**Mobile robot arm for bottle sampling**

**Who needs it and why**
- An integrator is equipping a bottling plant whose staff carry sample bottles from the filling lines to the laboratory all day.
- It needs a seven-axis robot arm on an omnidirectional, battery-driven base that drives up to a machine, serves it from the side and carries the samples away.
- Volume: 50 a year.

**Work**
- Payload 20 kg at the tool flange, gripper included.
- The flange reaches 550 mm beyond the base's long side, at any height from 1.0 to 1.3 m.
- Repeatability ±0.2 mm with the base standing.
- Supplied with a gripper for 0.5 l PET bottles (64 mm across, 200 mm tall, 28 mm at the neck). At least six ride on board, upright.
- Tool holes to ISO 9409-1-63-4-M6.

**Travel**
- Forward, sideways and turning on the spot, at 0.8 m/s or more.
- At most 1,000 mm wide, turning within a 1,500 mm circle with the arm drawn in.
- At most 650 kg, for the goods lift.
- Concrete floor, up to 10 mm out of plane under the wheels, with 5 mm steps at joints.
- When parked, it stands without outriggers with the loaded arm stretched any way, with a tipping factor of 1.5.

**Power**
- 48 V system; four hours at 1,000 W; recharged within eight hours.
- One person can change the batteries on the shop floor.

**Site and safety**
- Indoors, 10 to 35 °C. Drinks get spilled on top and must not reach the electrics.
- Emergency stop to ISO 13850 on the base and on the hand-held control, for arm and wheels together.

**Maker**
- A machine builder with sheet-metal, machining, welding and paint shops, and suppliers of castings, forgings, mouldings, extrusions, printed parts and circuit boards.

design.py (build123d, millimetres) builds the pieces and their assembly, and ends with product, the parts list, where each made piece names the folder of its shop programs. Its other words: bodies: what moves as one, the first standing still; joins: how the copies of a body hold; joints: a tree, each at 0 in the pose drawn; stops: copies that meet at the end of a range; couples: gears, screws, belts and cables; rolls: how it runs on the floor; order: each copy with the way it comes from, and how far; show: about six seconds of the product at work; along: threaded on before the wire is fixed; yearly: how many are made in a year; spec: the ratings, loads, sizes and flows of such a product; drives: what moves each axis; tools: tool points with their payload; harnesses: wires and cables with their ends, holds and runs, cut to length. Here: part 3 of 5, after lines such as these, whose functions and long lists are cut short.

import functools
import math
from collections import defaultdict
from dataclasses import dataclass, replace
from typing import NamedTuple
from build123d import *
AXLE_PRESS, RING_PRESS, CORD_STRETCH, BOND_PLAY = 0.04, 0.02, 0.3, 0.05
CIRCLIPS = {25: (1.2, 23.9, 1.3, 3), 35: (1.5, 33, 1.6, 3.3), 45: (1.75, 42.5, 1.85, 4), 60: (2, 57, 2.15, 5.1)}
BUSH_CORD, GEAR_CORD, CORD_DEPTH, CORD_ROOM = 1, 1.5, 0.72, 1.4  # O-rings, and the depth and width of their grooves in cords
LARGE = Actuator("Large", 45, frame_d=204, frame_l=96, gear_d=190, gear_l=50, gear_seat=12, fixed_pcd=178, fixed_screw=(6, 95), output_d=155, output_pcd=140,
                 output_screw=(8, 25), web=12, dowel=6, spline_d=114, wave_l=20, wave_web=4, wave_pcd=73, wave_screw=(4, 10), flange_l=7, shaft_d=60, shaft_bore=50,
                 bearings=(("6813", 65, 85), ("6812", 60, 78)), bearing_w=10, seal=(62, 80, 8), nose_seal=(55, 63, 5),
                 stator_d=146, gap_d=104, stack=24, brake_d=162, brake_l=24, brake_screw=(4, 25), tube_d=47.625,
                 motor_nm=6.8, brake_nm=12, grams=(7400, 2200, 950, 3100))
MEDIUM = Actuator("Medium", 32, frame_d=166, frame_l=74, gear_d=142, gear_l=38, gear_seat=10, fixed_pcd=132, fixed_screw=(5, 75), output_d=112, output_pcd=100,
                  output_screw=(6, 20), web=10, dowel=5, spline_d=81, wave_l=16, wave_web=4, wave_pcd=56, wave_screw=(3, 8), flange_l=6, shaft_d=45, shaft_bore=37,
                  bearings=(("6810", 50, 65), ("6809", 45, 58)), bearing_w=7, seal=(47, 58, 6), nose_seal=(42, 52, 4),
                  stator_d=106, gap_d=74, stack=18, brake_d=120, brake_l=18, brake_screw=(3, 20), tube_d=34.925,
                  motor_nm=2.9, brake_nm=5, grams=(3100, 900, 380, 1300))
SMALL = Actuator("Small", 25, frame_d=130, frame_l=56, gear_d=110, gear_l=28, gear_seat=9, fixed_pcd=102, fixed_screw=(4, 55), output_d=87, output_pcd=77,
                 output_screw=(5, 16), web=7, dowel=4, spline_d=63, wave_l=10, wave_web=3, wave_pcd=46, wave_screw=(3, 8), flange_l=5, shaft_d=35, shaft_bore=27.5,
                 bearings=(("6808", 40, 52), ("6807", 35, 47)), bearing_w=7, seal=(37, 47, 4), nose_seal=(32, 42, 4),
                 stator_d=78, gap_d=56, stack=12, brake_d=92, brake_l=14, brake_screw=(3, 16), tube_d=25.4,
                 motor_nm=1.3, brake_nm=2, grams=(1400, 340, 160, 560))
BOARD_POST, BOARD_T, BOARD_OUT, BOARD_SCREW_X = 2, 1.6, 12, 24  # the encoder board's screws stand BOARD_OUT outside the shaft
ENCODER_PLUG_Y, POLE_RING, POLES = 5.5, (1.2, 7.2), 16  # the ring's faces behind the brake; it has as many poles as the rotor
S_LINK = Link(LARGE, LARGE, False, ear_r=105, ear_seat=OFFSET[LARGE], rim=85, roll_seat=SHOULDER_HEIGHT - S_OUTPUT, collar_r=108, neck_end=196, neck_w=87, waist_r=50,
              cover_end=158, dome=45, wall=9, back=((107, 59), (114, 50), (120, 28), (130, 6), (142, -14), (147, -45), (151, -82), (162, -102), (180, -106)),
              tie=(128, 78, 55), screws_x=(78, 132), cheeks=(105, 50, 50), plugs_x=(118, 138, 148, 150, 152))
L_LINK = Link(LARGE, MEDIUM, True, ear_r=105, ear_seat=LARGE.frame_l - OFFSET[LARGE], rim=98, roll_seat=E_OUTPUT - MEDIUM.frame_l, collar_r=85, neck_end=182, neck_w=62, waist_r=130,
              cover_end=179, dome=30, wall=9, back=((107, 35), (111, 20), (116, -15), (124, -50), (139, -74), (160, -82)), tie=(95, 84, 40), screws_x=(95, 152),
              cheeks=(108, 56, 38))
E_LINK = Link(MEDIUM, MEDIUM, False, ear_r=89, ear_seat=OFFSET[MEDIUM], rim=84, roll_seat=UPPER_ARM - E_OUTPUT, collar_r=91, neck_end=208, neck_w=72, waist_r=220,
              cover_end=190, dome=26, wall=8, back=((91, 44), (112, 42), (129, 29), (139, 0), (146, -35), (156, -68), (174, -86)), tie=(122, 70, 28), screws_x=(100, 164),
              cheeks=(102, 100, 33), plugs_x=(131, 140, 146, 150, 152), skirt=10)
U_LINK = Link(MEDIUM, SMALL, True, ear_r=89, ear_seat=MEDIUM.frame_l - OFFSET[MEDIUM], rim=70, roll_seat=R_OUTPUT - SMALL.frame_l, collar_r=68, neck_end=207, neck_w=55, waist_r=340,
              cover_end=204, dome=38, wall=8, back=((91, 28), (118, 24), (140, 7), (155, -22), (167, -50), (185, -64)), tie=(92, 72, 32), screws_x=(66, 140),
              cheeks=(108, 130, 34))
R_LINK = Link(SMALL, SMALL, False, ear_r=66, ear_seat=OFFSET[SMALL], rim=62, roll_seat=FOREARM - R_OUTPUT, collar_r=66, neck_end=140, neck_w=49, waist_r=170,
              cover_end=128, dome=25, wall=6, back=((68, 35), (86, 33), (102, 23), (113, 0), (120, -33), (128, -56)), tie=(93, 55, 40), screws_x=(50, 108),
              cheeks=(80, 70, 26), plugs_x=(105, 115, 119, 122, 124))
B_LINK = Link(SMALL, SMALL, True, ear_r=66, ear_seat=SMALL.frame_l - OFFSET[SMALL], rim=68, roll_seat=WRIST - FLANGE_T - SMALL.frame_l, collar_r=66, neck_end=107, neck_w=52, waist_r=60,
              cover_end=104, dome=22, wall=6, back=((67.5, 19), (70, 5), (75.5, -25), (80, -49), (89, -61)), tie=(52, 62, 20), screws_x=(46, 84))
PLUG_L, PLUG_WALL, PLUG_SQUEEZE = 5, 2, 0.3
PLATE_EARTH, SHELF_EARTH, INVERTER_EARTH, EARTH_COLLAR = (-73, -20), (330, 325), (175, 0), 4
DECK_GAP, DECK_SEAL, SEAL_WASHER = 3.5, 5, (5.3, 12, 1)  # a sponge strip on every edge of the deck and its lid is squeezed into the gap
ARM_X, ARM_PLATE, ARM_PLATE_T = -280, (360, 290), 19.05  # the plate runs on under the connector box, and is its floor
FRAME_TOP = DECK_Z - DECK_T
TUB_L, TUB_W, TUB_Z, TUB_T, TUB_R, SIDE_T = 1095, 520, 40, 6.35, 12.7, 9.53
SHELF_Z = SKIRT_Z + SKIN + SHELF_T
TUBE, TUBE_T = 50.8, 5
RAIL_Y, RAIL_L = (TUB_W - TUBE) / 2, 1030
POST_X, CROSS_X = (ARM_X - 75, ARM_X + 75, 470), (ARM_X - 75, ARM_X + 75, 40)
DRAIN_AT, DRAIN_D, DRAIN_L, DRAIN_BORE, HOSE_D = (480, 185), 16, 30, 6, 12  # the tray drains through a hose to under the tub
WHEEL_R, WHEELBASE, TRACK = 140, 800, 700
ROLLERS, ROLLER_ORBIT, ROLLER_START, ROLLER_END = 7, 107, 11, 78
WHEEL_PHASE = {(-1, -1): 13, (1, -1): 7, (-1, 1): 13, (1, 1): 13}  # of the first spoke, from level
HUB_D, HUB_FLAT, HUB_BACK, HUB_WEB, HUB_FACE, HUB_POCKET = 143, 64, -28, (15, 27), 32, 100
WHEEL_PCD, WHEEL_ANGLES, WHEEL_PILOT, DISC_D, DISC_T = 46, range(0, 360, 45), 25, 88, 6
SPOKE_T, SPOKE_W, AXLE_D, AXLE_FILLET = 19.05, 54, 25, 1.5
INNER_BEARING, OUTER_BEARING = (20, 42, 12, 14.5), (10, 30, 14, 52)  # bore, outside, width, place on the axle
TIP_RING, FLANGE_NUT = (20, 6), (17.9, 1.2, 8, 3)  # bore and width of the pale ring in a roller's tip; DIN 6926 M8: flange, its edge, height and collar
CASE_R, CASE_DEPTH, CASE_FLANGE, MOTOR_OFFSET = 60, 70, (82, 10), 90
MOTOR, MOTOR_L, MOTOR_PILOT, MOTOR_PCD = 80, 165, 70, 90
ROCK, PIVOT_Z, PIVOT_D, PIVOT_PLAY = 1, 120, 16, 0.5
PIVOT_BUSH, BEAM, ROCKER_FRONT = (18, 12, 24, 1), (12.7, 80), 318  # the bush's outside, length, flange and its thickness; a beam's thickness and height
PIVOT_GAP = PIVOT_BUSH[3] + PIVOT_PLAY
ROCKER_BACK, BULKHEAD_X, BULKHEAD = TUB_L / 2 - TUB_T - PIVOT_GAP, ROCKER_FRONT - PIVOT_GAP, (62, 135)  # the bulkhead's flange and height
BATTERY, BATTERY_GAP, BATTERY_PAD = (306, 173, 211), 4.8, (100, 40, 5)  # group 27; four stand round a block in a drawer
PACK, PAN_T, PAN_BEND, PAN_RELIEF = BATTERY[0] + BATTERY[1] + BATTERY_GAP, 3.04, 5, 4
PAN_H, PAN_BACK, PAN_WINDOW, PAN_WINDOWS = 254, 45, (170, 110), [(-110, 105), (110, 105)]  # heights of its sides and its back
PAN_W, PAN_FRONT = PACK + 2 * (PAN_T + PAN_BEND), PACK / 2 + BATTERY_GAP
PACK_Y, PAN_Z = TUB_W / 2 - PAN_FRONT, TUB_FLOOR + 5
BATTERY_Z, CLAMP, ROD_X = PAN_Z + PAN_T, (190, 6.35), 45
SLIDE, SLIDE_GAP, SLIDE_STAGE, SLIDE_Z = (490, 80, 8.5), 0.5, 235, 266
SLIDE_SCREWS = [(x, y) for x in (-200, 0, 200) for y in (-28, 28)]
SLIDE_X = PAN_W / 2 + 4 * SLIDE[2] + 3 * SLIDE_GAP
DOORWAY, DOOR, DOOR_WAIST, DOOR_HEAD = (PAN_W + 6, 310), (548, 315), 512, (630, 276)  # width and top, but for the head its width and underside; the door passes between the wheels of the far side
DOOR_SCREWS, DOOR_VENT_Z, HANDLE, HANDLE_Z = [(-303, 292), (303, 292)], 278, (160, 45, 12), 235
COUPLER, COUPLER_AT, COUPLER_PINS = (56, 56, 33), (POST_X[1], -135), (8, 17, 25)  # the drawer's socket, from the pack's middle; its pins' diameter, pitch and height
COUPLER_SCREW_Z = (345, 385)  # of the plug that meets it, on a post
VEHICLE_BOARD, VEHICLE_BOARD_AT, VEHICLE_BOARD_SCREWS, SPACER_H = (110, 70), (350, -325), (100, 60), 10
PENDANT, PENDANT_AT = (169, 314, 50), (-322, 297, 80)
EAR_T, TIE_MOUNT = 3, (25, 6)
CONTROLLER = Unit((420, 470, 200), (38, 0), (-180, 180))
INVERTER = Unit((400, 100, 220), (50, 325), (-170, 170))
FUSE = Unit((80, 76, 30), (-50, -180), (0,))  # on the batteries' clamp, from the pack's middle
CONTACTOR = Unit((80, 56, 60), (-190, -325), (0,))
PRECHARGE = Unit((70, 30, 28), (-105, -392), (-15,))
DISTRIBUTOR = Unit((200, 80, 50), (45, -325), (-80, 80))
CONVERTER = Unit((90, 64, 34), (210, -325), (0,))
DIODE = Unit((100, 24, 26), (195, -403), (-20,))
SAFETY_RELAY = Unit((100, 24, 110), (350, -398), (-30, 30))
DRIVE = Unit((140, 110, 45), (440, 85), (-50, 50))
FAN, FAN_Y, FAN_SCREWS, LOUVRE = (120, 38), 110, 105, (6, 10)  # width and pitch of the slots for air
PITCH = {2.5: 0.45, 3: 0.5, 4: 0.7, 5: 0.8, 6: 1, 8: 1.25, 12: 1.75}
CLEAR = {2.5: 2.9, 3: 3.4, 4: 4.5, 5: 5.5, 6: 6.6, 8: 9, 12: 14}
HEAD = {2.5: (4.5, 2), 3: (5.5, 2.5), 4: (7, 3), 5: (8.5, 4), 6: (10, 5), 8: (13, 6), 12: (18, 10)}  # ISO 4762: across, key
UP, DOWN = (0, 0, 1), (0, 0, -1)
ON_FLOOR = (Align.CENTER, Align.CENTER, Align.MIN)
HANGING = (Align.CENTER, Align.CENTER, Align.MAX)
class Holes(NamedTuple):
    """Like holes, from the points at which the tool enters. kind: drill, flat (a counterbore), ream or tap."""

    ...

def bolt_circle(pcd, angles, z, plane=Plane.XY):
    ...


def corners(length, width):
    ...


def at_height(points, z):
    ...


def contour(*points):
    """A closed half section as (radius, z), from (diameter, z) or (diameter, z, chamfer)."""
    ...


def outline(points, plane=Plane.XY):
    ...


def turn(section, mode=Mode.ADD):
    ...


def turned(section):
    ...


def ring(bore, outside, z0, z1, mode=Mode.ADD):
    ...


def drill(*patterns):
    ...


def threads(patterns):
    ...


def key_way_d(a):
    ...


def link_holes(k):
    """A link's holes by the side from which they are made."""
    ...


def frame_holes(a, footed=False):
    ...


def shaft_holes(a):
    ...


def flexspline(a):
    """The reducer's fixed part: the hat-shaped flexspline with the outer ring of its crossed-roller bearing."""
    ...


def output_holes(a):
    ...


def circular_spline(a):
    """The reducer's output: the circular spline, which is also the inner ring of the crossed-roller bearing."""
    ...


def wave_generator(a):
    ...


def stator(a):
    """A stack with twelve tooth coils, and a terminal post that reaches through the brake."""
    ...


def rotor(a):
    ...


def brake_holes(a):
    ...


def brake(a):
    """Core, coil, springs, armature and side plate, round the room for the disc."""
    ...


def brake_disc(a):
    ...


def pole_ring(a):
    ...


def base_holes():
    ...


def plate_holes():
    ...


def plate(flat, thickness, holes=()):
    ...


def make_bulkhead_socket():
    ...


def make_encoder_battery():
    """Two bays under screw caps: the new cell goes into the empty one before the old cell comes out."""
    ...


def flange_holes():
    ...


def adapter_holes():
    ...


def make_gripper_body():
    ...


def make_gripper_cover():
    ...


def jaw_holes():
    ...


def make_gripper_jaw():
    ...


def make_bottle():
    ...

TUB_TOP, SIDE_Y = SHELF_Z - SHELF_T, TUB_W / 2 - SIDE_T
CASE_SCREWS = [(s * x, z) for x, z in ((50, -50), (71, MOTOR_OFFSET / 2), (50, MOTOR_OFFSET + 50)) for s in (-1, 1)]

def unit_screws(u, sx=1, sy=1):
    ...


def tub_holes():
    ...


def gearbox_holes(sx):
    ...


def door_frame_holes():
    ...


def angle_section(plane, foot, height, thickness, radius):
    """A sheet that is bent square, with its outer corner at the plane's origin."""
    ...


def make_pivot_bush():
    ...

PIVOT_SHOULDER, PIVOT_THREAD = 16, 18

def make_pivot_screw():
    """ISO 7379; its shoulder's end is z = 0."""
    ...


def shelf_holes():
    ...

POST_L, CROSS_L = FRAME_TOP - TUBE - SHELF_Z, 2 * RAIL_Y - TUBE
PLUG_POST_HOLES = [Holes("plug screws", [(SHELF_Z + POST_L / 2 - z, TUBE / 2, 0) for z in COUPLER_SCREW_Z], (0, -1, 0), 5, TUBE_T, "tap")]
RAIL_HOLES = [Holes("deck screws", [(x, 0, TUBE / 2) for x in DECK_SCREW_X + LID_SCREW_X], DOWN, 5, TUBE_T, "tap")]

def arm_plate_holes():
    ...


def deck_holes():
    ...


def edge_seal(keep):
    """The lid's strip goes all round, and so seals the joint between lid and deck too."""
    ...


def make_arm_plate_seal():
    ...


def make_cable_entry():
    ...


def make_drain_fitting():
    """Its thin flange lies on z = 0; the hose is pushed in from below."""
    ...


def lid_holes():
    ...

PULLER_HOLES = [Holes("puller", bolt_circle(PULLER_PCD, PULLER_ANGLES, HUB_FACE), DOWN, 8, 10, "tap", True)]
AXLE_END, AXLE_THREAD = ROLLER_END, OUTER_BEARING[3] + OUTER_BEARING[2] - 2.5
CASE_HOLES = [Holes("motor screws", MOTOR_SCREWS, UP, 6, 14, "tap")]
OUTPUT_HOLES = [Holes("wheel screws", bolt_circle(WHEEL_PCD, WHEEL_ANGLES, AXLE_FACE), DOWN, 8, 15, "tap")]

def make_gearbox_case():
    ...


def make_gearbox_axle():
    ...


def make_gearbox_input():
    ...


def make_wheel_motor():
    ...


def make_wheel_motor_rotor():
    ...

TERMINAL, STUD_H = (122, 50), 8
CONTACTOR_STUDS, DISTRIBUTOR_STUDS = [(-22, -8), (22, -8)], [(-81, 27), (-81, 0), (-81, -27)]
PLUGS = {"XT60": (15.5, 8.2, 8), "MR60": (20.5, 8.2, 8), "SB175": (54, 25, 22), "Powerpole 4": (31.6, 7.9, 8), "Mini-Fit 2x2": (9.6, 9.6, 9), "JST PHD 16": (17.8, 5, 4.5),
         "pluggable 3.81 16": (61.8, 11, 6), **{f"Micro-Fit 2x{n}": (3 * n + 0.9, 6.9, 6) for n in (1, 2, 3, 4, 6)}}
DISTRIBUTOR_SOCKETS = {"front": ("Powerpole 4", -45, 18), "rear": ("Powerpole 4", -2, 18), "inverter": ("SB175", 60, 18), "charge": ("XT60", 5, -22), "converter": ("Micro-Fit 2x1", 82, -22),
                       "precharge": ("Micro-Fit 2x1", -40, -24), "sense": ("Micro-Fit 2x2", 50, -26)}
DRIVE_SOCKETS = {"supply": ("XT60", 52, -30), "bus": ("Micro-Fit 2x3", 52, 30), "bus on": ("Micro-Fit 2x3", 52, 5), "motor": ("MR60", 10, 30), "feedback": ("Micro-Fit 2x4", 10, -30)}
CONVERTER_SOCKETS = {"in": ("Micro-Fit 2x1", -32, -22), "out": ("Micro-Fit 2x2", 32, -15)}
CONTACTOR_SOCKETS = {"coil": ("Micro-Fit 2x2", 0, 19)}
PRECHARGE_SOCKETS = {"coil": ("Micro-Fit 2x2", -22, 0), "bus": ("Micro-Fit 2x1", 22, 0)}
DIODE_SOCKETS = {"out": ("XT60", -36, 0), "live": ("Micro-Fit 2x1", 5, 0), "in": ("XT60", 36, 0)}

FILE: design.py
SAFETY_SOCKETS = {"all": ("pluggable 3.81 16", 0, 0)}
INVERTER_SOCKETS = {"in": ("SB175", -10, -20), "out": ("Mini-Fit 2x2", -160, -20)}
CONTROLLER_SOCKETS = {"mains": ("Mini-Fit 2x2", -148, 130), "vehicle": ("Micro-Fit 2x6", 185, -200)}


def studs(places, z):
    """M8 terminals, each with its nut standing over the room for a lug."""
    stud = turned(contour((0, 0), (18, 0), (18, STUD_H), (8, STUD_H), (8, STUD_H + 3), (14, STUD_H + 3), (14, STUD_H + 9, 1), (0, STUD_H + 9)))
    with Locations(*at_height(places, z)):
        add(stud)


def unit(u, sockets=None, terminals=()):
    length, width, height = u.size
    with BuildPart() as part:
        Box(*u.size, align=ON_FLOOR)
        fillet(part.edges().filter_by(Axis.Z), 4)
        Box(length - 12, width + 32, EAR_T, align=ON_FLOOR)
        drill(Holes("screws", at_height(u.screws, 0), UP, 6, EAR_T))
        for plug, x, y in (sockets or {}).values():
            with Locations((x, y, height)):
                Box(*(v + 0.4 for v in PLUGS[plug]), align=HANGING, mode=Mode.SUBTRACT)
                if plug in ("XT60", "MR60", "SB175", "Powerpole 4"):  # the wall between the poles
                    Box(1, PLUGS[plug][1] + 1, PLUGS[plug][2] + 1, align=HANGING)
        if terminals:
            studs(terminals, height)
    return part.part


def make_battery():
    with BuildPart() as part:
        Box(*BATTERY, align=ON_FLOOR)
        fillet(part.edges().filter_by(Axis.Z), 8)
        studs([(s * TERMINAL[0], -TERMINAL[1]) for s in (-1, 1)], BATTERY[2])
    return part.part


def pan_side_openings():
    """From the middle of a side's foot, with x toward the door."""
    with BuildSketch() as openings:
        with Locations(*PAN_WINDOWS):
            RectangleRounded(*PAN_WINDOW, 20)
        with Locations(*[(x - PACK_Y, SLIDE_Z - PAN_Z + y) for x, y in SLIDE_SCREWS]):
            Circle(3.5)
    return openings.sketch


def make_battery_pan():
    """The drawer's floor, bent up on three sides; the door is welded to the fourth."""
    with BuildPart() as part:
        with Locations((0, PAN_FRONT, 0)):
            Box(PACK, PACK / 2 + PAN_FRONT, PAN_T, align=(Align.CENTER, Align.MAX, Align.MIN))
        extrude(angle_section(Plane((0, -PAN_W / 2, 0), (0, 1, 0), (1, 0, 0)), PAN_BACK, PAN_BACK, PAN_T, PAN_BEND), PACK / 2 - PAN_RELIEF, both=True)
        for s in (-1, 1):
            extrude(angle_section(Plane((s * PAN_W / 2, PAN_FRONT, 0), (-s, 0, 0), (0, s, 0)), PAN_BACK, PAN_H, PAN_T, PAN_BEND), PAN_FRONT + PACK / 2 - PAN_RELIEF, (0, -1, 0))
        extrude(Plane.YZ * pan_side_openings(), PAN_W, both=True, mode=Mode.SUBTRACT)
    return part.part


def battery_door_flat():
    half, top, waist, head = DOOR[0] / 2, DOOR[1], DOOR_WAIST / 2, DOOR_HEAD[0] / 2
    side = [(half, TUB_Z), (half, WHEEL_R - 74), (waist, WHEEL_R - 40), (waist, WHEEL_R + 40), (half, WHEEL_R + 74), (head, DOOR_HEAD[1]), (head, top)]
    with BuildSketch() as flat:
        add(outline(side + [(-x, z) for x, z in reversed(side)]))
        fillet(flat.vertices(), 6)
        with Locations(*DOOR_SCREWS):
            Circle(CLEAR[8] / 2, mode=Mode.SUBTRACT)
        with Locations((0, DOOR_VENT_Z)):  # air comes in over the batteries
            with GridLocations(115, LOUVRE[0] + 8, 4, 3):
                SlotOverall(100, LOUVRE[0] + 1, mode=Mode.SUBTRACT)
    return flat.sketch


def make_battery_door():
    return plate(battery_door_flat(), TUB_T)


def make_battery_pad():
    with BuildPart() as part:
        Box(*BATTERY_PAD, align=ON_FLOOR)
    return part.part


SLIDE_HOLES = [Holes("screws", at_height(SLIDE_SCREWS, 0), UP, 6, SLIDE[2], "tap")]


def slide_member(carriage, track):
    length, _, thickness = SLIDE

    def dovetail(top, play):
        half = [(14 + play, top), (14 + play, top - 1), (18 + play, top - 5), (18 + play, top - 6 - play)]
        return outline(half + [(-y, z) for y, z in reversed(half)], Plane.YZ)

    with BuildPart() as part:
        Box(*SLIDE, align=ON_FLOOR)
        if carriage:
            extrude(Pos(-SLIDE_STAGE / 2, 0) * dovetail(0, 0), (length - SLIDE_STAGE) / 2 - 8, both=True)
        if track:
            extrude(dovetail(thickness + SLIDE_GAP, 0.1), length / 2 - 8, both=True, mode=Mode.SUBTRACT)
        if carriage != track:
            drill(*SLIDE_HOLES)
    return part.part


def coupler_pins(diameter, length, mode):
    _, pitch, height = COUPLER_PINS
    with Locations(*[Plane((n * pitch, -COUPLER[1] / 2 - COUPLER_GAP, height), z_dir=(0, 1, 0)) for n in (-1, 0, 1)]):
        Cylinder(diameter / 2, length, align=ON_FLOOR, mode=mode)


COUPLER_GAP, COUPLER_SCREWS = 1, [(-16, 14), (16, 14)]
POST_FACE = TUBE / 2 - RAIL_Y - PACK_Y - COUPLER_AT[1]  # from the socket's middle
CLAMP_TOP = BATTERY_Z + BATTERY[2] + CLAMP[1]


def make_battery_socket():
    """The live half of the drawer's connector: no finger reaches its contacts."""
    with BuildPart() as part:
        Box(*COUPLER, align=ON_FLOOR)
        fillet(part.edges().filter_by(Axis.Z), 3)
        coupler_pins(COUPLER_PINS[0] + 0.2, 26, Mode.SUBTRACT)
        drill(Holes("screws", at_height(COUPLER_SCREWS, 0), UP, 6, EAR_T), Holes("counterbores", at_height(COUPLER_SCREWS, EAR_T), UP, 12, COUPLER[2]))
    return part.part


def make_battery_plug():
    """It hangs from a post into the hatch, and is drawn in the socket's frame; its pins float, and find the socket as the drawer shuts."""
    face, foot, top = -COUPLER[1] / 2 - COUPLER_GAP, SHELF_Z + 8 - CLAMP_TOP, COUPLER_SCREW_Z[1] + 20 - CLAMP_TOP
    bottom, seats = COUPLER_PINS[2] - 6, [(0, POST_FACE + EAR_T, z - CLAMP_TOP) for z in COUPLER_SCREW_Z]
    with BuildPart() as part:
        extrude(outline([(face, bottom), (face, top), (POST_FACE, top), (POST_FACE, foot), (POST_FACE + 8, foot), (face - 22, bottom)], Plane.YZ), COUPLER[0] / 2, both=True)
        coupler_pins(COUPLER_PINS[0], 22, Mode.ADD)
        drill(Holes("screws", seats, (0, -1, 0), 6, EAR_T), Holes("counterbores", seats, (0, 1, 0), 12, face - POST_FACE))
    return part.part


def make_door_handle():
    width, height, d = HANDLE
    with BuildPart() as part:
        with BuildLine(Plane.XZ):
            FilletPolyline((-width / 2, 0), (-width / 2, height), (width / 2, height), (width / 2, 0), radius=1.5 * d)
        with BuildSketch():
            with Locations((-width / 2, 0)):
                Circle(d / 2)
        sweep()
    return part.part


def battery_block_flat():
    side = BATTERY[0] - BATTERY[1] + BATTERY_GAP - 1
    with BuildSketch() as flat:
        RectangleRounded(side, side, 6)
    return flat.sketch


def battery_block_holes():
    return [Holes("battery rods", [(s * ROD_X, 0, SIDE_T) for s in (-1, 1)], DOWN, 8, SIDE_T, "tap")]


def make_battery_block():
    return plate(battery_block_flat(), SIDE_T, battery_block_holes())


def battery_clamp_flat():
    """It bears on all four batteries; two arms carry the main fuse and the socket, well clear of the poles."""
    half, (socket_x, socket_y), fuse_y = CLAMP[0] / 2, COUPLER_AT, FUSE.at[1]
    with BuildSketch() as flat:
        Rectangle(CLAMP[0], CLAMP[0])
        with Locations((-half, 0)):
            Rectangle(2 * (FUSE.at[0] + half), FUSE.size[1] / 2 + 18 - fuse_y, align=(Align.MIN, Align.MAX))
        with Locations((-half, socket_y)):
            Rectangle(COUPLER[0] / 2 - socket_x - half, COUPLER[1], align=(Align.MAX, Align.CENTER))
        fillet(flat.vertices(), 5)
        with GridLocations(2 * ROD_X, 0, 2, 1):
            Circle(CLEAR[8] / 2, mode=Mode.SUBTRACT)
    return flat.sketch


def battery_clamp_holes():
    places = unit_screws(FUSE) + [(COUPLER_AT[0] + x, COUPLER_AT[1] + y) for x, y in COUPLER_SCREWS]
    return [Holes("fuse and socket screws", at_height(places, CLAMP[1]), DOWN, 5, CLAMP[1], "tap")]


def make_battery_clamp():
    return plate(battery_clamp_flat(), CLAMP[1], battery_clamp_holes())


def make_vehicle_board():
    with BuildPart() as part:
        Box(*VEHICLE_BOARD, BOARD_T, align=ON_FLOOR)
        drill(Holes("screws", at_height(corners(*VEHICLE_BOARD_SCREWS), 0), UP, 3.2, BOARD_T))
    return part.part


def make_board_spacer():
    with BuildPart() as part:
        with BuildSketch():
            RegularPolygon(2.75, 6, major_radius=False)
        extrude(amount=SPACER_H)
        Cylinder(1.5, 4.5, align=HANGING)
        drill(Holes("thread", [(0, 0, SPACER_H)], DOWN, 3, 8))
    return part.part


def make_earth_stud():
    """Its toothed collar bites into bare metal; its nut stands over the room for a lug."""
    with BuildPart() as part:
        turn(contour((0, -4.5), (4, -4.5, 0.4), (4, EARTH_COLLAR + 6, 0.4), (0, EARTH_COLLAR + 6)))
        for z, flats, height in ((0, 9, EARTH_COLLAR), (EARTH_COLLAR + 1.2, 7, 3.2)):
            with BuildSketch(Plane.XY.offset(z)):
                RegularPolygon(flats / 2, 6, major_radius=False)
            extrude(amount=height)
    return part.part


def make_bus_terminator():
    width, depth, length = (v + 0.4 for v in PLUGS[DRIVE_SOCKETS["bus on"][0]])
    with BuildPart() as part:
        Box(width + 0.06, depth + 0.06, length, align=HANGING)
        Box(width + 1, depth + 1, 14, align=ON_FLOOR)
    return part.part


def make_tie_mount():
    width, height = TIE_MOUNT
    with BuildPart() as part:
        Box(width, width, 1.5, align=ON_FLOOR)
        Box(14, 7, height, align=ON_FLOOR)
        with Locations((0, 0, 1.5)):
            Box(7, 7, height - 3, align=ON_FLOOR, mode=Mode.SUBTRACT)
    return part.part


FAN_HOLES = [Holes("screws", at_height(corners(FAN_SCREWS, FAN_SCREWS), 0), DOWN, 4, 10, "tap")]


def make_fan():
    side, depth = FAN
    with BuildPart() as part:
        with BuildSketch():
            RectangleRounded(side, side, 6)
            Circle(side / 2 - 3, mode=Mode.SUBTRACT)
            Circle(24)
        extrude(amount=-depth)
        for angle in (45, 135):
            Box(side, 5, 3, rotation=(0, 0, angle), align=HANGING)
        with Locations((0, 0, -depth / 2 - 2)):
            with PolarLocations(38, 7):
                Box(33, 26, 1.5, rotation=(50, 0, 0))
        drill(*FAN_HOLES)
    return part.part


def panel_fitting(head):
    """A 22 mm panel device: its head stands on z = 0, and its threaded barrel goes through the panel."""
    return turned(contour((0, -40), (20, -40), (20, -14), (22, -14), (22, 0), *head))


def make_pendant():
    width, length, height = PENDANT
    with BuildPart() as part:
        with BuildSketch() as plan:
            with Locations((0, length / 2)):
                Rectangle(width, 0.5 * length, align=(Align.CENTER, Align.MAX))
            Rectangle(width - 40, length)
            fillet(plan.vertices(), 9.5)
        extrude(amount=height)
        fillet(part.edges().group_by(Axis.Z)[-1], 9)
        with Locations((0, 68, height)):
            Box(118, 90, 2, align=HANGING, mode=Mode.SUBTRACT)
        with Locations((0, -72, height)):
            with GridLocations(22, 24, 4, 5):
                Box(16, 16, 1, align=ON_FLOOR)
        drill(Holes("stop button", [(*PENDANT_STOP, height)], DOWN, 16, 10))
    return part.part


PENDANT_STOP = (56, 132)


# ================================================================ standard parts
def cap_screw(d, length):
    head, key = HEAD[d]
    with BuildPart() as part:
        turn(contour((0, -length), (d, -length, min(0.12 * d, 0.6)), (d, 0), (head, 0), (head, d, 0.08 * d), (0, d)))
        with BuildSketch(Plane.XY.offset(d)):
            RegularPolygon(key / 2, 6, major_radius=False)
        extrude(amount=-0.55 * d, mode=Mode.SUBTRACT)
    return part.part


def button_screw(d, length):
    head, high = min(1.9 * d, d + 4.5), 0.55 * d
    with BuildPart() as part:
        turn(contour((0, -length), (d, -length, 0.12 * d), (d, 0), (head, 0), (head, 0.15 * high), (0.8 * head, 0.6 * high), (0.45 * head, high), (0, high)))
        with BuildSketch(Plane.XY.offset(high)):
            RegularPolygon(0.3 * d, 6, major_radius=False)
        extrude(amount=-0.35 * d, mode=Mode.SUBTRACT)
    return part.part


def dowel(d, length):
    return turned(contour((0, 0), (d, 0, 0.1 * d), (d, length, 0.1 * d), (0, length)))


def nut(d, flats, height, collar=0):
    with BuildPart() as part:
        with BuildSketch():
            RegularPolygon(flats / 2, 6, major_radius=False)
        extrude(amount=height)
        if collar:
            Cylinder(flats / 2 - 0.7, height + collar, align=ON_FLOOR)
        Hole(d / 2)
    return part.part


def make_flanged_lock_nut():
    flange, edge, height, collar = FLANGE_NUT
    with BuildPart() as part:
        add(nut(8, 13, height, collar))
        turn(contour((8, 0), (flange, 0), (flange, edge), (12, 2 * edge), (8, 2 * edge)))
    return part.part


def bearing_ring(bore, outside, width, inner):
    band, vee, sunk = 0.32 * (outside - bore), width / 8, 0 if inner else 0.4
    d, seat = (bore + band, bore) if inner else (bore + band + 0.04, outside)
    face = [(seat, 0, 0.3), *([] if inner else [(outside - band, 0), (outside - band, sunk)]), (d, sunk), (d, width / 2 - vee)]
    return turned(contour(*face, (d + 2 * vee, width / 2), *[(v, width - z, *c) for v, z, *c in reversed(face)]))


def sealed_bearing(bore, outside, width):
    """A roller's ball bearing, whole: both rings and the sunken seals between them. Its inner ring stands still on the axle"""
    band = 0.32 * (outside - bore)
    face = [(bore, 0, 0.3), (bore + band, 0), (bore + band, 0.4), (outside - band, 0.4), (outside - band, 0), (outside, 0, 0.3)]
    return turned(contour(*face, *[(v, width - z, *c) for v, z, *c in reversed(face)]))


def blanking_plug(hole):
    """A soft cup whose rib is squeezed in the hole."""
    inside = hole - 2 * PLUG_WALL
    return turned(contour((0, 0), (hole, 0), (hole, 1), (hole + 2 * PLUG_SQUEEZE, 2), (hole, PLUG_L - 1), (hole - 1, PLUG_L), (inside, PLUG_L), (inside, PLUG_WALL), (0, PLUG_WALL)))


def washer(bore, outside, thickness):
    return turned(contour((bore, 0), (outside, 0), (outside, thickness), (bore, thickness)))


def o_ring(bore, cord):
    with BuildPart() as part:
        Torus((bore + cord) / 2, cord / 2)
    return part.part


def circlip(d):
    thickness, root, _, band = CIRCLIPS[d]
    with BuildPart() as part:
        ring(root, root + 2 * band, -thickness, 0)
        Box(d, band, 2 * thickness, align=(Align.MIN, Align.CENTER, Align.CENTER), mode=Mode.SUBTRACT)
    return part.part

def spiral_ring(d):
    """Two turns of flat wire, with no lugs, and a crimp that leads from one to the other; it hangs under z = 0."""
    thickness, root, _, band = CIRCLIPS[d]
    wire = (thickness - 0.1) / 2
    with BuildPart() as part:
        for top in (0, wire - thickness):
            ring(root, root + 2 * band, top - wire, top)
        Box(d, 3 * band, 3 * thickness, align=(Align.MIN, Align.CENTER, Align.CENTER), mode=Mode.SUBTRACT)
        with BuildPart():
            with BuildSketch(Plane.YZ):
                Polygon((-1.5 * band, -wire), (1.5 * band, -thickness), (1.5 * band, wire - thickness), (-1.5 * band, 0), align=None)
            extrude(amount=d)
            ring(root, root + 2 * band, -thickness, 0, Mode.INTERSECT)
    return part.part


def oil_seal(d, outside, width):
    return turned(contour((outside, 0), (outside, width), (outside - 2, width), (outside - 2, 1), (d + 3, 1), (d + 3, width - 0.5), (d + 1, width - 0.5), (d, width - 1.2), (d, width - 1.6), (d + 1.5, 0)))


# ================================================================ parts list
WHITE, BLUE, BLACK = "#ecebe4 paint", "#0b5fb0 paint", "#17181b paint"
PIECES, SHAPES = {}, {}


def made(name, material, finish, holes=(), **more):
    folder = name.lower().replace(" ", "_")
    PIECES[name], SHAPES[name] = {"folder": folder, "material": material, "finish": finish, **({"threads": threads(holes)} if threads(holes) else {}), **more}, globals()["make_" + folder]


def bought(name, what, shape, *sizes, **more):
    PIECES[name], SHAPES[name] = {"bought": what, **more}, functools.partial(shape, *sizes)
    return name


def thread(male, d, pitch, z0, z1):
    return {"male": male, "d": d, "pitch": pitch, "from": [0, 0, z0], "to": [0, 0, z1]}


STEEL, ALLOY, BAR, CASTING = "mild steel S235", "alloy steel 42CrMo4", "aluminium 6061-T6", "aluminium A356"  # the foundry treats the links to T6
for name, holes in (("Tub", tub_holes()), ("Side plate", gearbox_holes(-1)), ("Door frame", door_frame_holes()), ("Bulkhead", ()), ("Slide rail", ()), ("Shelf", shelf_holes()), ("Post", ()),
                    ("Plug post", PLUG_POST_HOLES), ("Side rail", RAIL_HOLES), ("Cross rail", ()), ("Arm plate", arm_plate_holes()), ("Rocker cheek", gearbox_holes(1)), ("Rocker beam", ()),
                    ("Battery pan", ()), ("Battery door", ()), ("Battery block", battery_block_holes()), ("Battery clamp", battery_clamp_holes())):
    made(name, STEEL, BLACK, holes)
for name in ("Rim half", "Gusset", "Panel hook"):
    made(name, STEEL, WHITE)
for name in ("Side panel", "End panel", "Control panel"):
    made(name, "steel DC01", WHITE)
made("Deck", "aluminium 5052-H32", "#3a3838 paint", deck_holes())
made("Deck lid", "aluminium 5052-H32", "#3a3838 paint", lid_holes())
made("Bottle tray", "aluminium 5052-H32", BLACK)
made("Tray end", "aluminium 5052-H32", BLACK)
made("Wheel hub", "structural steel S355", "#b4b4b0 paint", PULLER_HOLES)
made("Spoke", "structural steel S355", "#b4b4b0 paint")
made("Hub disc", "steel C45", "blackened steel")
made("Roller axle", ALLOY, "blackened steel", threads=[thread(True, 8, PITCH[8], s * AXLE_END, s * (AXLE_THREAD + 2)) for s in (-1, 1)])
made("Roller core", BAR, "light grey paint")
made("Roller tread", "TPU", "#dedbd2 plastic")
made("Vehicle board", "FR4", "green plastic")
made("Arm base", "cast iron", WHITE, sum(base_holes().values(), []))
made("Connector plate", STEEL, "zinc steel", plate_holes())
made("Base frame", BAR, WHITE, sum(frame_holes(LARGE, True), []))
made("Encoder board", "FR4", "green plastic")
LINKS = {"S": S_LINK, "L": L_LINK, "E": E_LINK, "U": U_LINK, "R": R_LINK, "B": B_LINK}
for name, k in LINKS.items():
    made(f"{name} link", "ductile iron" if name == "S" else CASTING, WHITE, sum(link_holes(k).values(), []))
    made(f"{name} cover", CASTING, BLUE)
    made(f"{name} gasket", "rubber NBR", "black rubber")
made("Tool flange", "steel C45", "zinc steel", sum(flange_holes(), []))
made("Gripper adapter", BAR, "black anodised aluminium", adapter_holes())
made("Finger", BAR, "black anodised aluminium")
made("Finger pad", "rubber NBR", "black rubber")

for a in (LARGE, MEDIUM, SMALL):
    n, (gear_g, stator_g, rotor_g, brake_g) = a.name, a.grams
    made(f"{n} frame", BAR, WHITE, sum(frame_holes(a), []))
    made(f"{n} shaft", ALLOY, "steel", shaft_holes(a))
    made(f"{n} encoder cap", "PA12", "black plastic")
    made(f"{n} guard tube", BAR, "aluminium")
    made(f"{n} guide bush", BAR, "aluminium")
    bought(f"{n} blanking plug", f"push-in blanking plug for a {key_way_d(a):g} mm hole", blanking_plug, key_way_d(a), finish="#ecebe4 plastic", material="silicone")
    for prefix, ratio in {LARGE: [(n, 120)], MEDIUM: [(n, 120)], SMALL: [(n, 100), ("Fast", 50)]}[a]:
        reducer = f"hollow strain wave reducer size {a.gear_size}, {ratio}:1, with sealed crossed-roller output bearing"
        bought(f"{prefix} flexspline", reducer, flexspline, a, finish="steel", material="steel", grams=0.43 * gear_g)
        bought(f"{prefix} circular spline", reducer, circular_spline, a, finish="steel", material="steel", grams=0.48 * gear_g, threads=threads(output_holes(a)))
        bought(f"{prefix} wave generator", reducer, wave_generator, a, finish="steel", material="steel", grams=0.09 * gear_g)
    motor = f"frameless servo motor {a.stator_d} mm, {POLES} poles, 200 V, {a.motor_nm} N m at 3000 rpm, 4500 rpm at most"
    bought(f"{n} stator", motor, stator, a, finish="copper", material="steel", grams=stator_g)
    bought(f"{n} rotor", motor, rotor, a, finish="blackened steel", material="steel", grams=rotor_g)
    holding_brake = f"spring-applied brake 24 V, {a.brake_nm} N m"
    bought(f"{n} brake", holding_brake, brake, a, finish="zinc steel", material="steel", grams=0.93 * brake_g, threads=threads(brake_holes(a)))
    bought(f"{n} brake disc", holding_brake, brake_disc, a, finish="blackened steel", material="steel", grams=0.07 * brake_g)
    bought(f"{n} pole ring", f"magnetic encoder ring on steel hub, {POLES} radial poles, bore {a.shaft_d - 3}", pole_ring, a, finish="blackened steel", material="steel")
    for name, sizes in (("oil", a.seal), ("nose", a.nose_seal)):
        bought(f"{n} {name} seal", "radial shaft seal {}x{}x{} NBR".format(*sizes), oil_seal, *sizes, finish="black rubber", material="rubber NBR")
    for name, bore, cord in (("reducer", a.output_d, GEAR_CORD), ("bush", a.bush_ring, BUSH_CORD)):
        bought(f"{n} {name} O-ring", f"ORING {bore}x{cord}", o_ring, bore, cord, material="rubber NBR")
    for name, (kind, bore, outside) in zip(("front", "rear"), a.bearings):
        for side in ("inner", "outer"):
            bought(f"{n} {name} bearing {side} ring", f"ball bearing {kind}-2RS {bore}x{outside}x{a.bearing_w}", bearing_ring, bore, outside, a.bearing_w, side == "inner", finish="steel", material="steel")
bought("Roller root bearing", "BEARING 6004", sealed_bearing, *INNER_BEARING[:3])
bought("Roller tip bearing", "double-row ball bearing 3200-2RS 10x30x14", sealed_bearing, *OUTER_BEARING[:3], finish="steel", material="steel")
bought("Lock nut", "ISO7040 M8", nut, 8, 13, 6.8, 2.4)
bought("Flanged lock nut", "flanged lock nut DIN 6926 M8", make_flanged_lock_nut, finish="zinc steel", material="steel", threads=[thread(False, 8, PITCH[8], 0, sum(FLANGE_NUT[2:]))])
bought("Roller tip ring", f"nylon spacer ring {TIP_RING[0]}x{OUTER_BEARING[1]}x{TIP_RING[1]}", washer, TIP_RING[0], OUTER_BEARING[1] - 2 * BOND_PLAY, TIP_RING[1], finish="#ecebe4 plastic", material="PA6")
bought("Pivot bush", "flanged plain bush 16x18x12, steel-backed PTFE", make_pivot_bush, finish="steel", material="steel")
bought("Pivot screw", "shoulder screw ISO 7379 16x16, M12", make_pivot_screw, finish="blackened steel", material="steel", threads=[thread(True, 12, PITCH[12], 0, -PIVOT_THREAD)])
bought("Pivot nut, thread lock", "ISO4032 M12", nut, 12, 18, 10.8)
for name, carriage, track in (("outer", False, True), ("second", True, True), ("third", True, True), ("inner", True, False)):
    bought(f"Slide {name} member", f"over-extending telescopic ball slide {SLIDE[0]} long, {3 * SLIDE_STAGE} stroke, with end stops, 1300 N per pair at full stroke", slide_member, carriage, track,
           finish="zinc steel", material="steel", grams=1500, **({"threads": threads(SLIDE_HOLES)} if carriage != track else {}))
bought("Battery pad", "self-adhesive EPDM pad {} x {} x {}".format(*BATTERY_PAD), make_battery_pad, finish="black rubber", material="rubber EPDM")
bought("Door handle", "weld-on bow handle 160 x 45", make_door_handle, finish=BLACK, material=STEEL)
bought("Fan", "axial fan 120 x 38, 24 V 4 W, 170 m3/h, with M4 inserts", make_fan, finish="black plastic", material="PBT-GF30", grams=250, threads=threads(FAN_HOLES))
GEARBOX, WHEEL_MOTOR = "parallel-shaft wheel gearbox 40:1, 250 N m, taper-roller axle bearings", "servo motor 48 V 750 W 3000 rpm, 2.4 N m, with encoder and 2.5 N m brake"
bought("Gearbox case", GEARBOX, make_gearbox_case, finish=BLACK, material="aluminium", grams=5200, threads=threads(CASE_HOLES))
bought("Gearbox axle", GEARBOX, make_gearbox_axle, finish="blackened steel", material="steel", grams=3700, threads=threads(OUTPUT_HOLES))
bought("Gearbox input", GEARBOX, make_gearbox_input, finish="steel", material="steel", grams=900)
bought("Wheel motor", WHEEL_MOTOR, make_wheel_motor, finish=BLACK, material="aluminium", grams=2700)
bought("Wheel motor rotor", WHEEL_MOTOR, make_wheel_motor_rotor, finish="steel", material="steel", grams=1000)
bought("Battery", "LiFePO4 lithium battery 12.8 V 100 Ah, group 27, rated for series use, with BMS (protection, balancing, thermistor) for 100 A, 280 A peak", make_battery,
       finish="dark grey plastic", material="ABS", grams=12000)
ROD_L = 230
bought("Battery rod, thread lock", f"ROD M8x{ROD_L}", turned, contour((0, 0), (8, 0), (8, -ROD_L, 0.6), (0, -ROD_L)))
bought("Arm controller", "compact robot controller 200 V 2.2 kVA: seven servo amplifiers, brake outputs with release from the pendant, 24 V supply, two-channel stop input", unit, CONTROLLER, CONTROLLER_SOCKETS, finish="light grey paint", material="steel", grams=20000)
bought("Inverter", "inverter 48 V to 200 V three-phase, 3 kVA", unit, INVERTER, INVERTER_SOCKETS, [INVERTER_EARTH], finish="aluminium", material="aluminium", grams=9000)
bought("Main fuse", "covered fuse box 80 V, 100 A and 25 A, with tunnel terminals", unit, FUSE, finish="black plastic", material="PA6-GF30", grams=300)
for name, shape in (("socket", make_battery_socket), ("plug", make_battery_plug)):
    bought(f"Battery {name}", f"self-aligning drawer connector, {name}, three poles, 80 V 150 A, with tunnel terminals", shape, finish="dark grey plastic", material="PA6-GF30", grams=250)
bought("Contactor", "contactor 48 V 150 A with mirror contact, coil 24 V 3.6 W", unit, CONTACTOR, CONTACTOR_SOCKETS, CONTACTOR_STUDS, finish="black plastic", material="PA6-GF30", grams=550)
bought("Precharge relay", "precharge relay 60 V 10 A with 15 ohm 50 W resistor, coil 24 V 1 W", unit, PRECHARGE, PRECHARGE_SOCKETS, finish="aluminium", material="aluminium", grams=120)
bought("Encoder battery", "sealed panel holder with two AA bays, each behind a diode, and one fused 3.6 V 2.6 Ah primary cell", make_encoder_battery, finish="black plastic", material="PA6-GF30", grams=70)
bought("Charge diode", "ideal diode module 80 V 30 A, with a contact that closes while its input is live", unit, DIODE, DIODE_SOCKETS, finish="aluminium", material="aluminium", grams=110)
bought("Safety relay", "two-channel safety relay 24 V 4 W with monitored reset, two instant and two delayed contacts", unit, SAFETY_RELAY, SAFETY_SOCKETS, finish="yellow plastic", material="PA6-GF30", grams=250)
bought("Bus terminator", "CAN terminator 120 ohm in a Micro-Fit 2x3 plug", make_bus_terminator, finish="black plastic", material="PA6", grams=2)
bought("Distribution box", "48 V bus bars with branch fuses: 4 x 25 A drives, 70 A inverter, 20 A charger, 4 A converter, 5 A precharge, 1 A voltage sense", unit, DISTRIBUTOR, DISTRIBUTOR_SOCKETS, DISTRIBUTOR_STUDS, finish="dark grey plastic", material="PA6-GF30", grams=900)
bought("Converter", "DC-DC converter 48 V to 24 V, 100 W, with remote on input", unit, CONVERTER, CONVERTER_SOCKETS, finish="aluminium", material="aluminium", grams=300)
bought("Wheel drive", "servo drive 48 V 20 A, 60 A peak, CANopen, with brake output, brake release input and two-channel safe torque off", unit, DRIVE, DRIVE_SOCKETS, finish="aluminium", material="aluminium", grams=750)
bought("Board spacer", "hex spacer M3 x 10, male-female", make_board_spacer, finish="brass", material="brass", threads=[thread(True, 3, 0.5, 0, -4.5), thread(False, 3, 0.5, SPACER_H, SPACER_H - 8)])
for name, what, finish, head in (("Stop button", "emergency stop button 22 mm, two NC contacts, 24 V 3 A", "red plastic", [(30, 0), (30, 8), (24, 8), (24, 16), (40, 16), (40, 27, 4), (0, 27)]),
                                 ("Key switch", "key switch 22 mm, two NO contacts, 24 V 3 A", "chrome", [(29, 0), (29, 10, 2), (0, 10)]),
                                 ("Start button", "push button 22 mm, two NO contacts, 24 V 3 A", "blue plastic", [(29, 0), (29, 10, 1), (23, 10), (23, 12, 1), (0, 12)]),
                                 ("Release button", "guarded push button 22 mm, one NO contact, 24 V 4 A", "yellow plastic", [(29, 0), (29, 16, 1), (24, 16), (24, 10), (0, 10)]),
                                 ("Charge socket", "charging socket 22 mm with spring cap, 60 V 25 A, and an NC contact that the plug opens", "black plastic", [(30, 0), (30, 5), (33, 5), (33, 12, 2), (0, 12)])):
    bought(name, what, panel_fitting, head, finish=finish, material="PA6-GF30", grams=50, threads=[thread(True, 22, 1, 0, -14)])
bought("Earth stud", "earth stud M4 with toothed collar and lock nut", make_earth_stud, finish="brass", material="brass", threads=[thread(True, 4, PITCH[4], 0, -4.5)])
bought("Tie mount", "adhesive cable tie mount 25 x 25", make_tie_mount, finish="black plastic", material="PA6", grams=2)
bought("Panel nut", "panel nut M22x1", nut, 22, 27, 5, finish="zinc steel", material="steel", threads=[thread(False, 22, 1, 0, 5)])
for name, shape, *sizes in (("Deck seal", edge_seal, Keep.BOTTOM), ("Lid seal", edge_seal, Keep.TOP), ("Arm plate seal", make_arm_plate_seal)):
    bought(name, f"self-adhesive closed-cell EPDM foam strip {DECK_SEAL} x 5, cut to length for the {name.lower()}", shape, *sizes, finish="black rubber", material="foam")
bought("Sealing washer", "bonded sealing washer M5, {} x {} x {}".format(*SEAL_WASHER), washer, *SEAL_WASHER, finish="zinc steel", material="steel")
bought("Cable entry", "split cable entry frame IP65, with gasket and grommets for 18, 12 and 7 mm", make_cable_entry, finish="black plastic", material="PA6-GF30", grams=160)
bought("Drain fitting", f"bulkhead fitting M{DRAIN_D}x1.5 with sealed flange, push-in for {HOSE_D} mm hose", make_drain_fitting, finish="black plastic", material="PA6", threads=[thread(True, DRAIN_D, 1.5, 0, -14)])
bought("Drain nut", f"nylon lock nut M{DRAIN_D}x1.5", nut, DRAIN_D, 22, 5, finish="black plastic", material="PA6", threads=[thread(False, DRAIN_D, 1.5, 0, 5)])
bought("Bulkhead socket", "heavy-duty bulkhead socket, size 10B, 42 contacts and earth, 250 V 10 A", make_bulkhead_socket, finish="grey paint", material="aluminium", grams=140)
TEACH_PENDANT, SERVO_GRIPPER = "teach pendant 24 V with enabling switch and emergency stop button", "servo parallel gripper 24 V with rack and pinion, brake and encoder, 60 mm stroke, 500 N"
bought("Teach pendant", TEACH_PENDANT, make_pendant, finish="#dfe3e6 plastic", material="PC-ABS", grams=970)
bought("Pendant stop button", TEACH_PENDANT, turned, contour((0, -10), (16, -10), (16, 10), (32, 10), (32, 22, 4), (0, 22)), finish="red plastic", material="PC-ABS", grams=20)
bought("Gripper body", SERVO_GRIPPER, make_gripper_body, finish="#2b2d2c paint", material="aluminium", grams=1900)
bought("Gripper cover", SERVO_GRIPPER, make_gripper_cover, finish="aluminium", material="aluminium", grams=4)
bought("Gripper jaw", SERVO_GRIPPER, make_gripper_jaw, finish="blackened steel", material="steel", grams=120, threads=threads(jaw_holes()))
bought("Bottle", "PET bottle 0.5 l", make_bottle, finish="clear", material="PET", grams=25, prop=True)

# ================================================================ assembly, in its order
PLACES, BODIES = defaultdict(list), defaultdict(list)
ORDER, JOINS, JOINTS, STOPS, COUPLES, DRIVES = [], [], [], [], [], []
FLIP = Rot(180, 0, 0)


def point(place, *local):
    return [round(v, 4) for v in (place * Pos(*local)).position]


def way(place, *local):
    return [round(v, 6) for v in (place * Pos(*local)).position - place.position]


def copy(piece, place, body="chassis"):
    PLACES[piece].append(place)
    BODIES[body].append(f"{piece}-{len(PLACES[piece])}")
    return BODIES[body][-1]


def put(steps, copies, direction, travel):
    steps.append({"put": [copies] if isinstance(copies, str) else list(copies), "from": list(direction), "travel": travel})
    return copies


def put_group(steps, name, group, direction, travel):
    steps.append({"group": name, "steps": group})
    put(steps, "@" + name, direction, travel)


def come_round(move):
    """The last step first makes this move, past what stands in its straight way."""
    step = ORDER[-1]
    travel = step.pop("travel")
    step["path"] = [[v * travel for v in step.pop("from")], list(move)]


def join(how, first, *others):
    JOINS.extend([first, other, how] for other in others)


def screws(steps, size, place, seats, body="chassis", button=False, clear=10, bright=False):
    """Screws on seats in place's frame, with their heads toward its +z."""
    d, length = size
    kind, standard, shape = ("Button", "ISO7380", button_screw) if button else ("Bright cap" if bright else "Cap", "ISO4762", cap_screw)
    piece = bought(f"{kind} screw M{d}x{length}, thread lock", f"{standard} M{d}x{length}", shape, d, length, **({"finish": "zinc steel"} if bright else {}))
    return put(steps, [copy(piece, place * Pos(*p), body) for p in seats], way(place, *UP), length + clear)


def pin(steps, d, length, place, into, body, clear=5):
    """A dowel that is pressed into a copy, down to place."""
    name = put(steps, copy(bought(f"Dowel {d}x{length}", f"ISO2338 {d}x{length}", dowel, d, length), place, body), way(place, *UP), length + clear)
    join("press", name, into)
    return name


def clip(steps, d, place, on, body, travel, spiral=False):
    """A retaining ring that is spread over a shaft from below, up to place."""
    name, what, shape = ("Spiral ring", "lugless spiral retaining ring for shaft groove", spiral_ring) if spiral else ("Circlip", "circlip", circlip)
    piece = bought(f"{name} {d}", f"{what} DIN 471 {d}x{CIRCLIPS[d][0]}", shape, d, finish="blackened steel", material="spring steel", flexible=True)
    join("snap", put(steps, copy(piece, place, body), way(place, *DOWN), travel), on)


def hinge(name, on, moves, place, **more):
    JOINTS.append({"name": name, "type": "hinge", "on": on, "moves": moves, "at": point(place, 0, 0, 0), "axis": way(place, *UP), **more})


def bearing(name, place, inner_body, outer_body):
    return [copy(f"{name} bearing inner ring", place, inner_body), copy(f"{name} bearing outer ring", place, outer_body)]


def side_place(sy):
    return Pos(0, TUB_W / 2 if sy > 0 else -SIDE_Y, 0) * Rot(90, 0, 0)


def slide_place(s):
    """The face of a slide rail, with x along the drawer's travel."""
    return Plane((s * SLIDE_X, 0, SLIDE_Z), (0, 1, 0), (-s, 0, 0)).location


def build_chassis():
    """MIG fillet welds throughout; meanwhile a gauge as wide as the drawer and its slides holds the slide rails, and one as long as the rocker and its play holds the bulkhead off the tub's end."""
    ORDER.append({"put": [tub := copy("Tub", Pos())]})
    bulkhead = put(ORDER, copy("Bulkhead", Pos()), UP, 300)
    sides = [put(ORDER, copy(name, side_place(s)), (0, s, 0), 30) for name, s in (("Side plate", -1), ("Door frame", 1))]
    for s in (-1, 1):
        join("weld", put(ORDER, copy("Slide rail", slide_place(s) * Pos(0, 0, -TUB_T)), UP, 110), *sides)
    shelf = put(ORDER, copy("Shelf", Pos(0, 0, TUB_TOP)), UP, 30)
    join("weld", tub, *sides)
    join("weld", shelf, tub, *sides)
    join("weld", bulkhead, tub, *sides)
    rails = []
    for s in (-1, 1):
        posts = put(ORDER, [copy("Plug post" if (x, s) == (COUPLER_AT[0], -1) else "Post", Pos(x, s * RAIL_Y, SHELF_Z + POST_L / 2) * Rot(0, 90, 0)) for x in POST_X], UP, 30)
        rails.append(put(ORDER, copy("Side rail", Pos(0, s * RAIL_Y, FRAME_TOP - TUBE / 2)), UP, 30))
        join("weld", shelf, *posts)
        join("weld", rails[-1], *posts)
    cross = put(ORDER, [copy("Cross rail", Pos(x, 0, FRAME_TOP - TUBE / 2) * Rot(0, 0, 90) * FLIP) for x in CROSS_X], UP, 70)
    for rail in rails:
        join("weld", rail, *cross)
    join("weld", put(ORDER, copy("Arm plate", Pos(ARM_X, 0, FRAME_TOP)), UP, 30), *cross[:2])


def build_rocker():
    """Two cheeks and two beams, welded in a jig; it slides in from the side, between the bulkhead and the tub's end."""
    pivots = [Plane((x, 0, PIVOT_Z), (0, 1, 0), (inward, 0, 0)).location for x, inward in ((ROCKER_FRONT, 1), (ROCKER_BACK, -1))]
    cheeks = [copy("Rocker cheek", side_place(s), "rocker") for s in (-1, 1)]
    steps = [{"put": cheeks[:1]}]
    beams = put(steps, [copy("Rocker beam", place, "rocker") for place in pivots], (0, 1, 0), 30)
    put(steps, cheeks[1], (0, 1, 0), 30)
    for place, beam in zip(pivots, beams):
        join("weld", beam, *cheeks)
        join("press", beam, put(steps, copy("Pivot bush", place, "rocker"), way(place, *DOWN), 20))
    put_group(ORDER, "rocker", steps, (0, -1, 0), 720)
    for place in pivots:
        put(ORDER, copy("Pivot screw", place * Pos(0, 0, -PIVOT_GAP)), way(place, *UP), 50)
        come_round((0, 0, 640))
        put(ORDER, copy("Pivot nut, thread lock", place * Pos(0, 0, -PIVOT_GAP - TUB_T) * FLIP), way(place, *DOWN), 80)
        come_round((0, 0, 640))
    hinge("rocker", "chassis", "rocker", pivots[0], range=[-ROCK, ROCK], holds_by="load")
    STOPS.extend({"joint": "rocker", "at": s * ROCK, "between": [cheek, "Shelf-1"]} for s, cheek in zip((-1, 1), cheeks))


def build_roller(steps, name, place, axle, wheel):
    """One half of a roller, on its end of the axle."""
    half, out = [], way(place, *UP)
    core, tread = copy("Roller core", place, name), copy("Roller tread", place, name)
    half.append({"put": [core]})
    half.append({"put": [tread], "in_place": "poured"})  # in its mould, round the core
    root = put(half, copy("Roller root bearing", place * Pos(0, 0, INNER_BEARING[3]), name), way(place, *DOWN), 20)
    tip = put(half, copy("Roller tip bearing", place * Pos(0, 0, OUTER_BEARING[3]), name), out, 30)
    join("overmould", tread, core)
    join("press", core, root, tip)  # with retaining compound
    put_group(steps, name, half, out, 75)
    put(steps, copy("Flanged lock nut", place * Pos(0, 0, OUTER_BEARING[3] + OUTER_BEARING[2]), wheel), out, 20)
    join("glue", core, put(steps, copy("Roller tip ring", place * Pos(0, 0, ROLLER_END - TIP_RING[1]), name), out, 15))
    hinge(name, wheel, name, place)
    return tread


def wheel_name(sx, sy):
    return f"{'front' if sx < 0 else 'rear'} {'left' if sy < 0 else 'right'} wheel"


def drive_place(sx, sy):
    return Plane((sx * WHEELBASE / 2, sy * TUB_W / 2, WHEEL_R), (-sy, 0, 0), (0, sy, 0)).location


TREADS = {}


def build_wheel(sx, sy):
    wheel, side, out, module, steps = wheel_name(sx, sy), drive_place(sx, sy), (0, sy, 0), [], []
    spin, inward = Rot(0, 0, WHEEL_PHASE[sx, sy]), (0, -sy, 0)
    fast, face, carrier = wheel + " motor", side * Pos(0, MOTOR_OFFSET, -CASE_DEPTH), "rocker" if sx > 0 else "chassis"
    gears = [copy("Gearbox case", side, carrier), copy("Gearbox axle", side * spin, wheel), copy("Gearbox input", side * Pos(0, MOTOR_OFFSET, 0), fast)]
    module.append({"put": gears})
    motor = put(module, [copy("Wheel motor", face, carrier), copy("Wheel motor rotor", face, fast)], inward, 45)
    screws(module, (6, 20), face * FLIP, bolt_circle(MOTOR_PCD, range(45, 360, 90), 8), carrier)
    put_group(ORDER, wheel + " drive", module, out, CASE_DEPTH + MOTOR_L + 10)
    screws(ORDER, (8, 20), side, at_height(CASE_SCREWS, CASE_FLANGE[1]), carrier)
    middle = side * Pos(0, 0, (TRACK - TUB_W) / 2) * spin
    hinge(wheel, carrier, wheel, Plane(middle.position, z_dir=(0, 1, 0)).location)
    hinge(fast, carrier, fast, Plane(face.position, z_dir=(0, 1, 0)).location)
    COUPLES.append({"follows": fast, "drive": wheel, "ratio": -40, "between": [gears[2], gears[1]], "unit": True})
    DRIVES.append({"joint": wheel, "by": motor, "rated": 90, "peak": 250, "speed": 450, "brake": True})

    steps.append({"put": [hub := copy("Wheel hub", middle, wheel)]})
    rollers = [middle * Rot(0, 0, n * 360 / ROLLERS) * Pos(ROLLER_ORBIT, 0, 0) * Rot(-45 * sx * sy, 0, 0) for n in range(ROLLERS)]
    spokes = [put(steps, copy("Spoke", r * Pos(0, 0, SPOKE_T / 2) * FLIP, wheel), way(r, 1, 0, 0), 20) for r in rollers]
    join("weld", hub, *spokes)
    axles = [put(steps, copy("Roller axle", r, wheel), way(r, *UP), 90) for r in rollers]
    for r, axle in zip(rollers, axles):
        clip(steps, AXLE_D, r * Pos(0, 0, -SPOKE_T / 2), axle, wheel, 75)
    TREADS[wheel] = []
    for n, (r, spoke, axle) in enumerate(zip(rollers, spokes, axles), 1):
        join("press", axle, spoke)
        TREADS[wheel] += [build_roller(steps, f"{wheel} roller {n} {end}", place, axle, wheel) for end, place in (("outer", r), ("inner", r * FLIP))]
    put_group(ORDER, wheel, steps, out, 160)
    put(ORDER, copy("Hub disc", middle * Pos(0, 0, HUB_WEB[1]), wheel), out, 60)
    screws(ORDER, (8, 30), middle, bolt_circle(WHEEL_PCD, WHEEL_ANGLES, HUB_WEB[1] + DISC_T), wheel, bright=True)


def battery_place(n):
    """The four go round the block, with their terminals outward."""
    return Pos(0, PACK_Y, BATTERY_Z) * Rot(0, 0, 90 * n) * Pos((BATTERY[0] - PACK) / 2, (BATTERY[1] - PACK) / 2)


CLAMP_PLACE = Pos(0, PACK_Y, CLAMP_TOP)
FUSE_PLACE, COUPLER_PLACE = CLAMP_PLACE * Pos(*FUSE.at), CLAMP_PLACE * Pos(*COUPLER_AT)
SLIDE_BODIES, SLIDES = ("chassis", "first slide stage", "second slide stage", "drawer"), []


def slide_member_place(s, n):
    return slide_place(s) * Pos(0, 0, n * (SLIDE[2] + SLIDE_GAP))


def fit_slides():
    for s in (-1, 1):
        members = [copy(f"Slide {name} member", slide_member_place(s, n), SLIDE_BODIES[n]) for n, name in enumerate(("outer", "second", "third"))]
        SLIDES.append(put(ORDER, members, (-s, 0, 0), 60))
        come_round((0, 700, 0))
        screws(ORDER, (6, 12), slide_place(s) * FLIP, at_height(SLIDE_SCREWS, TUB_T), button=True, clear=60)
        come_round((s * 300, 0, 640))
    put(ORDER, copy("Battery plug", COUPLER_PLACE), UP, 60)
    come_round((-700, 100, 0))
    screws(ORDER, (5, 8), Plane((COUPLER_AT[0], TUBE / 2 - RAIL_Y, 0), UP, (0, 1, 0)).location, [(z, 0, EAR_T) for z in COUPLER_SCREW_Z], button=True, clear=70)
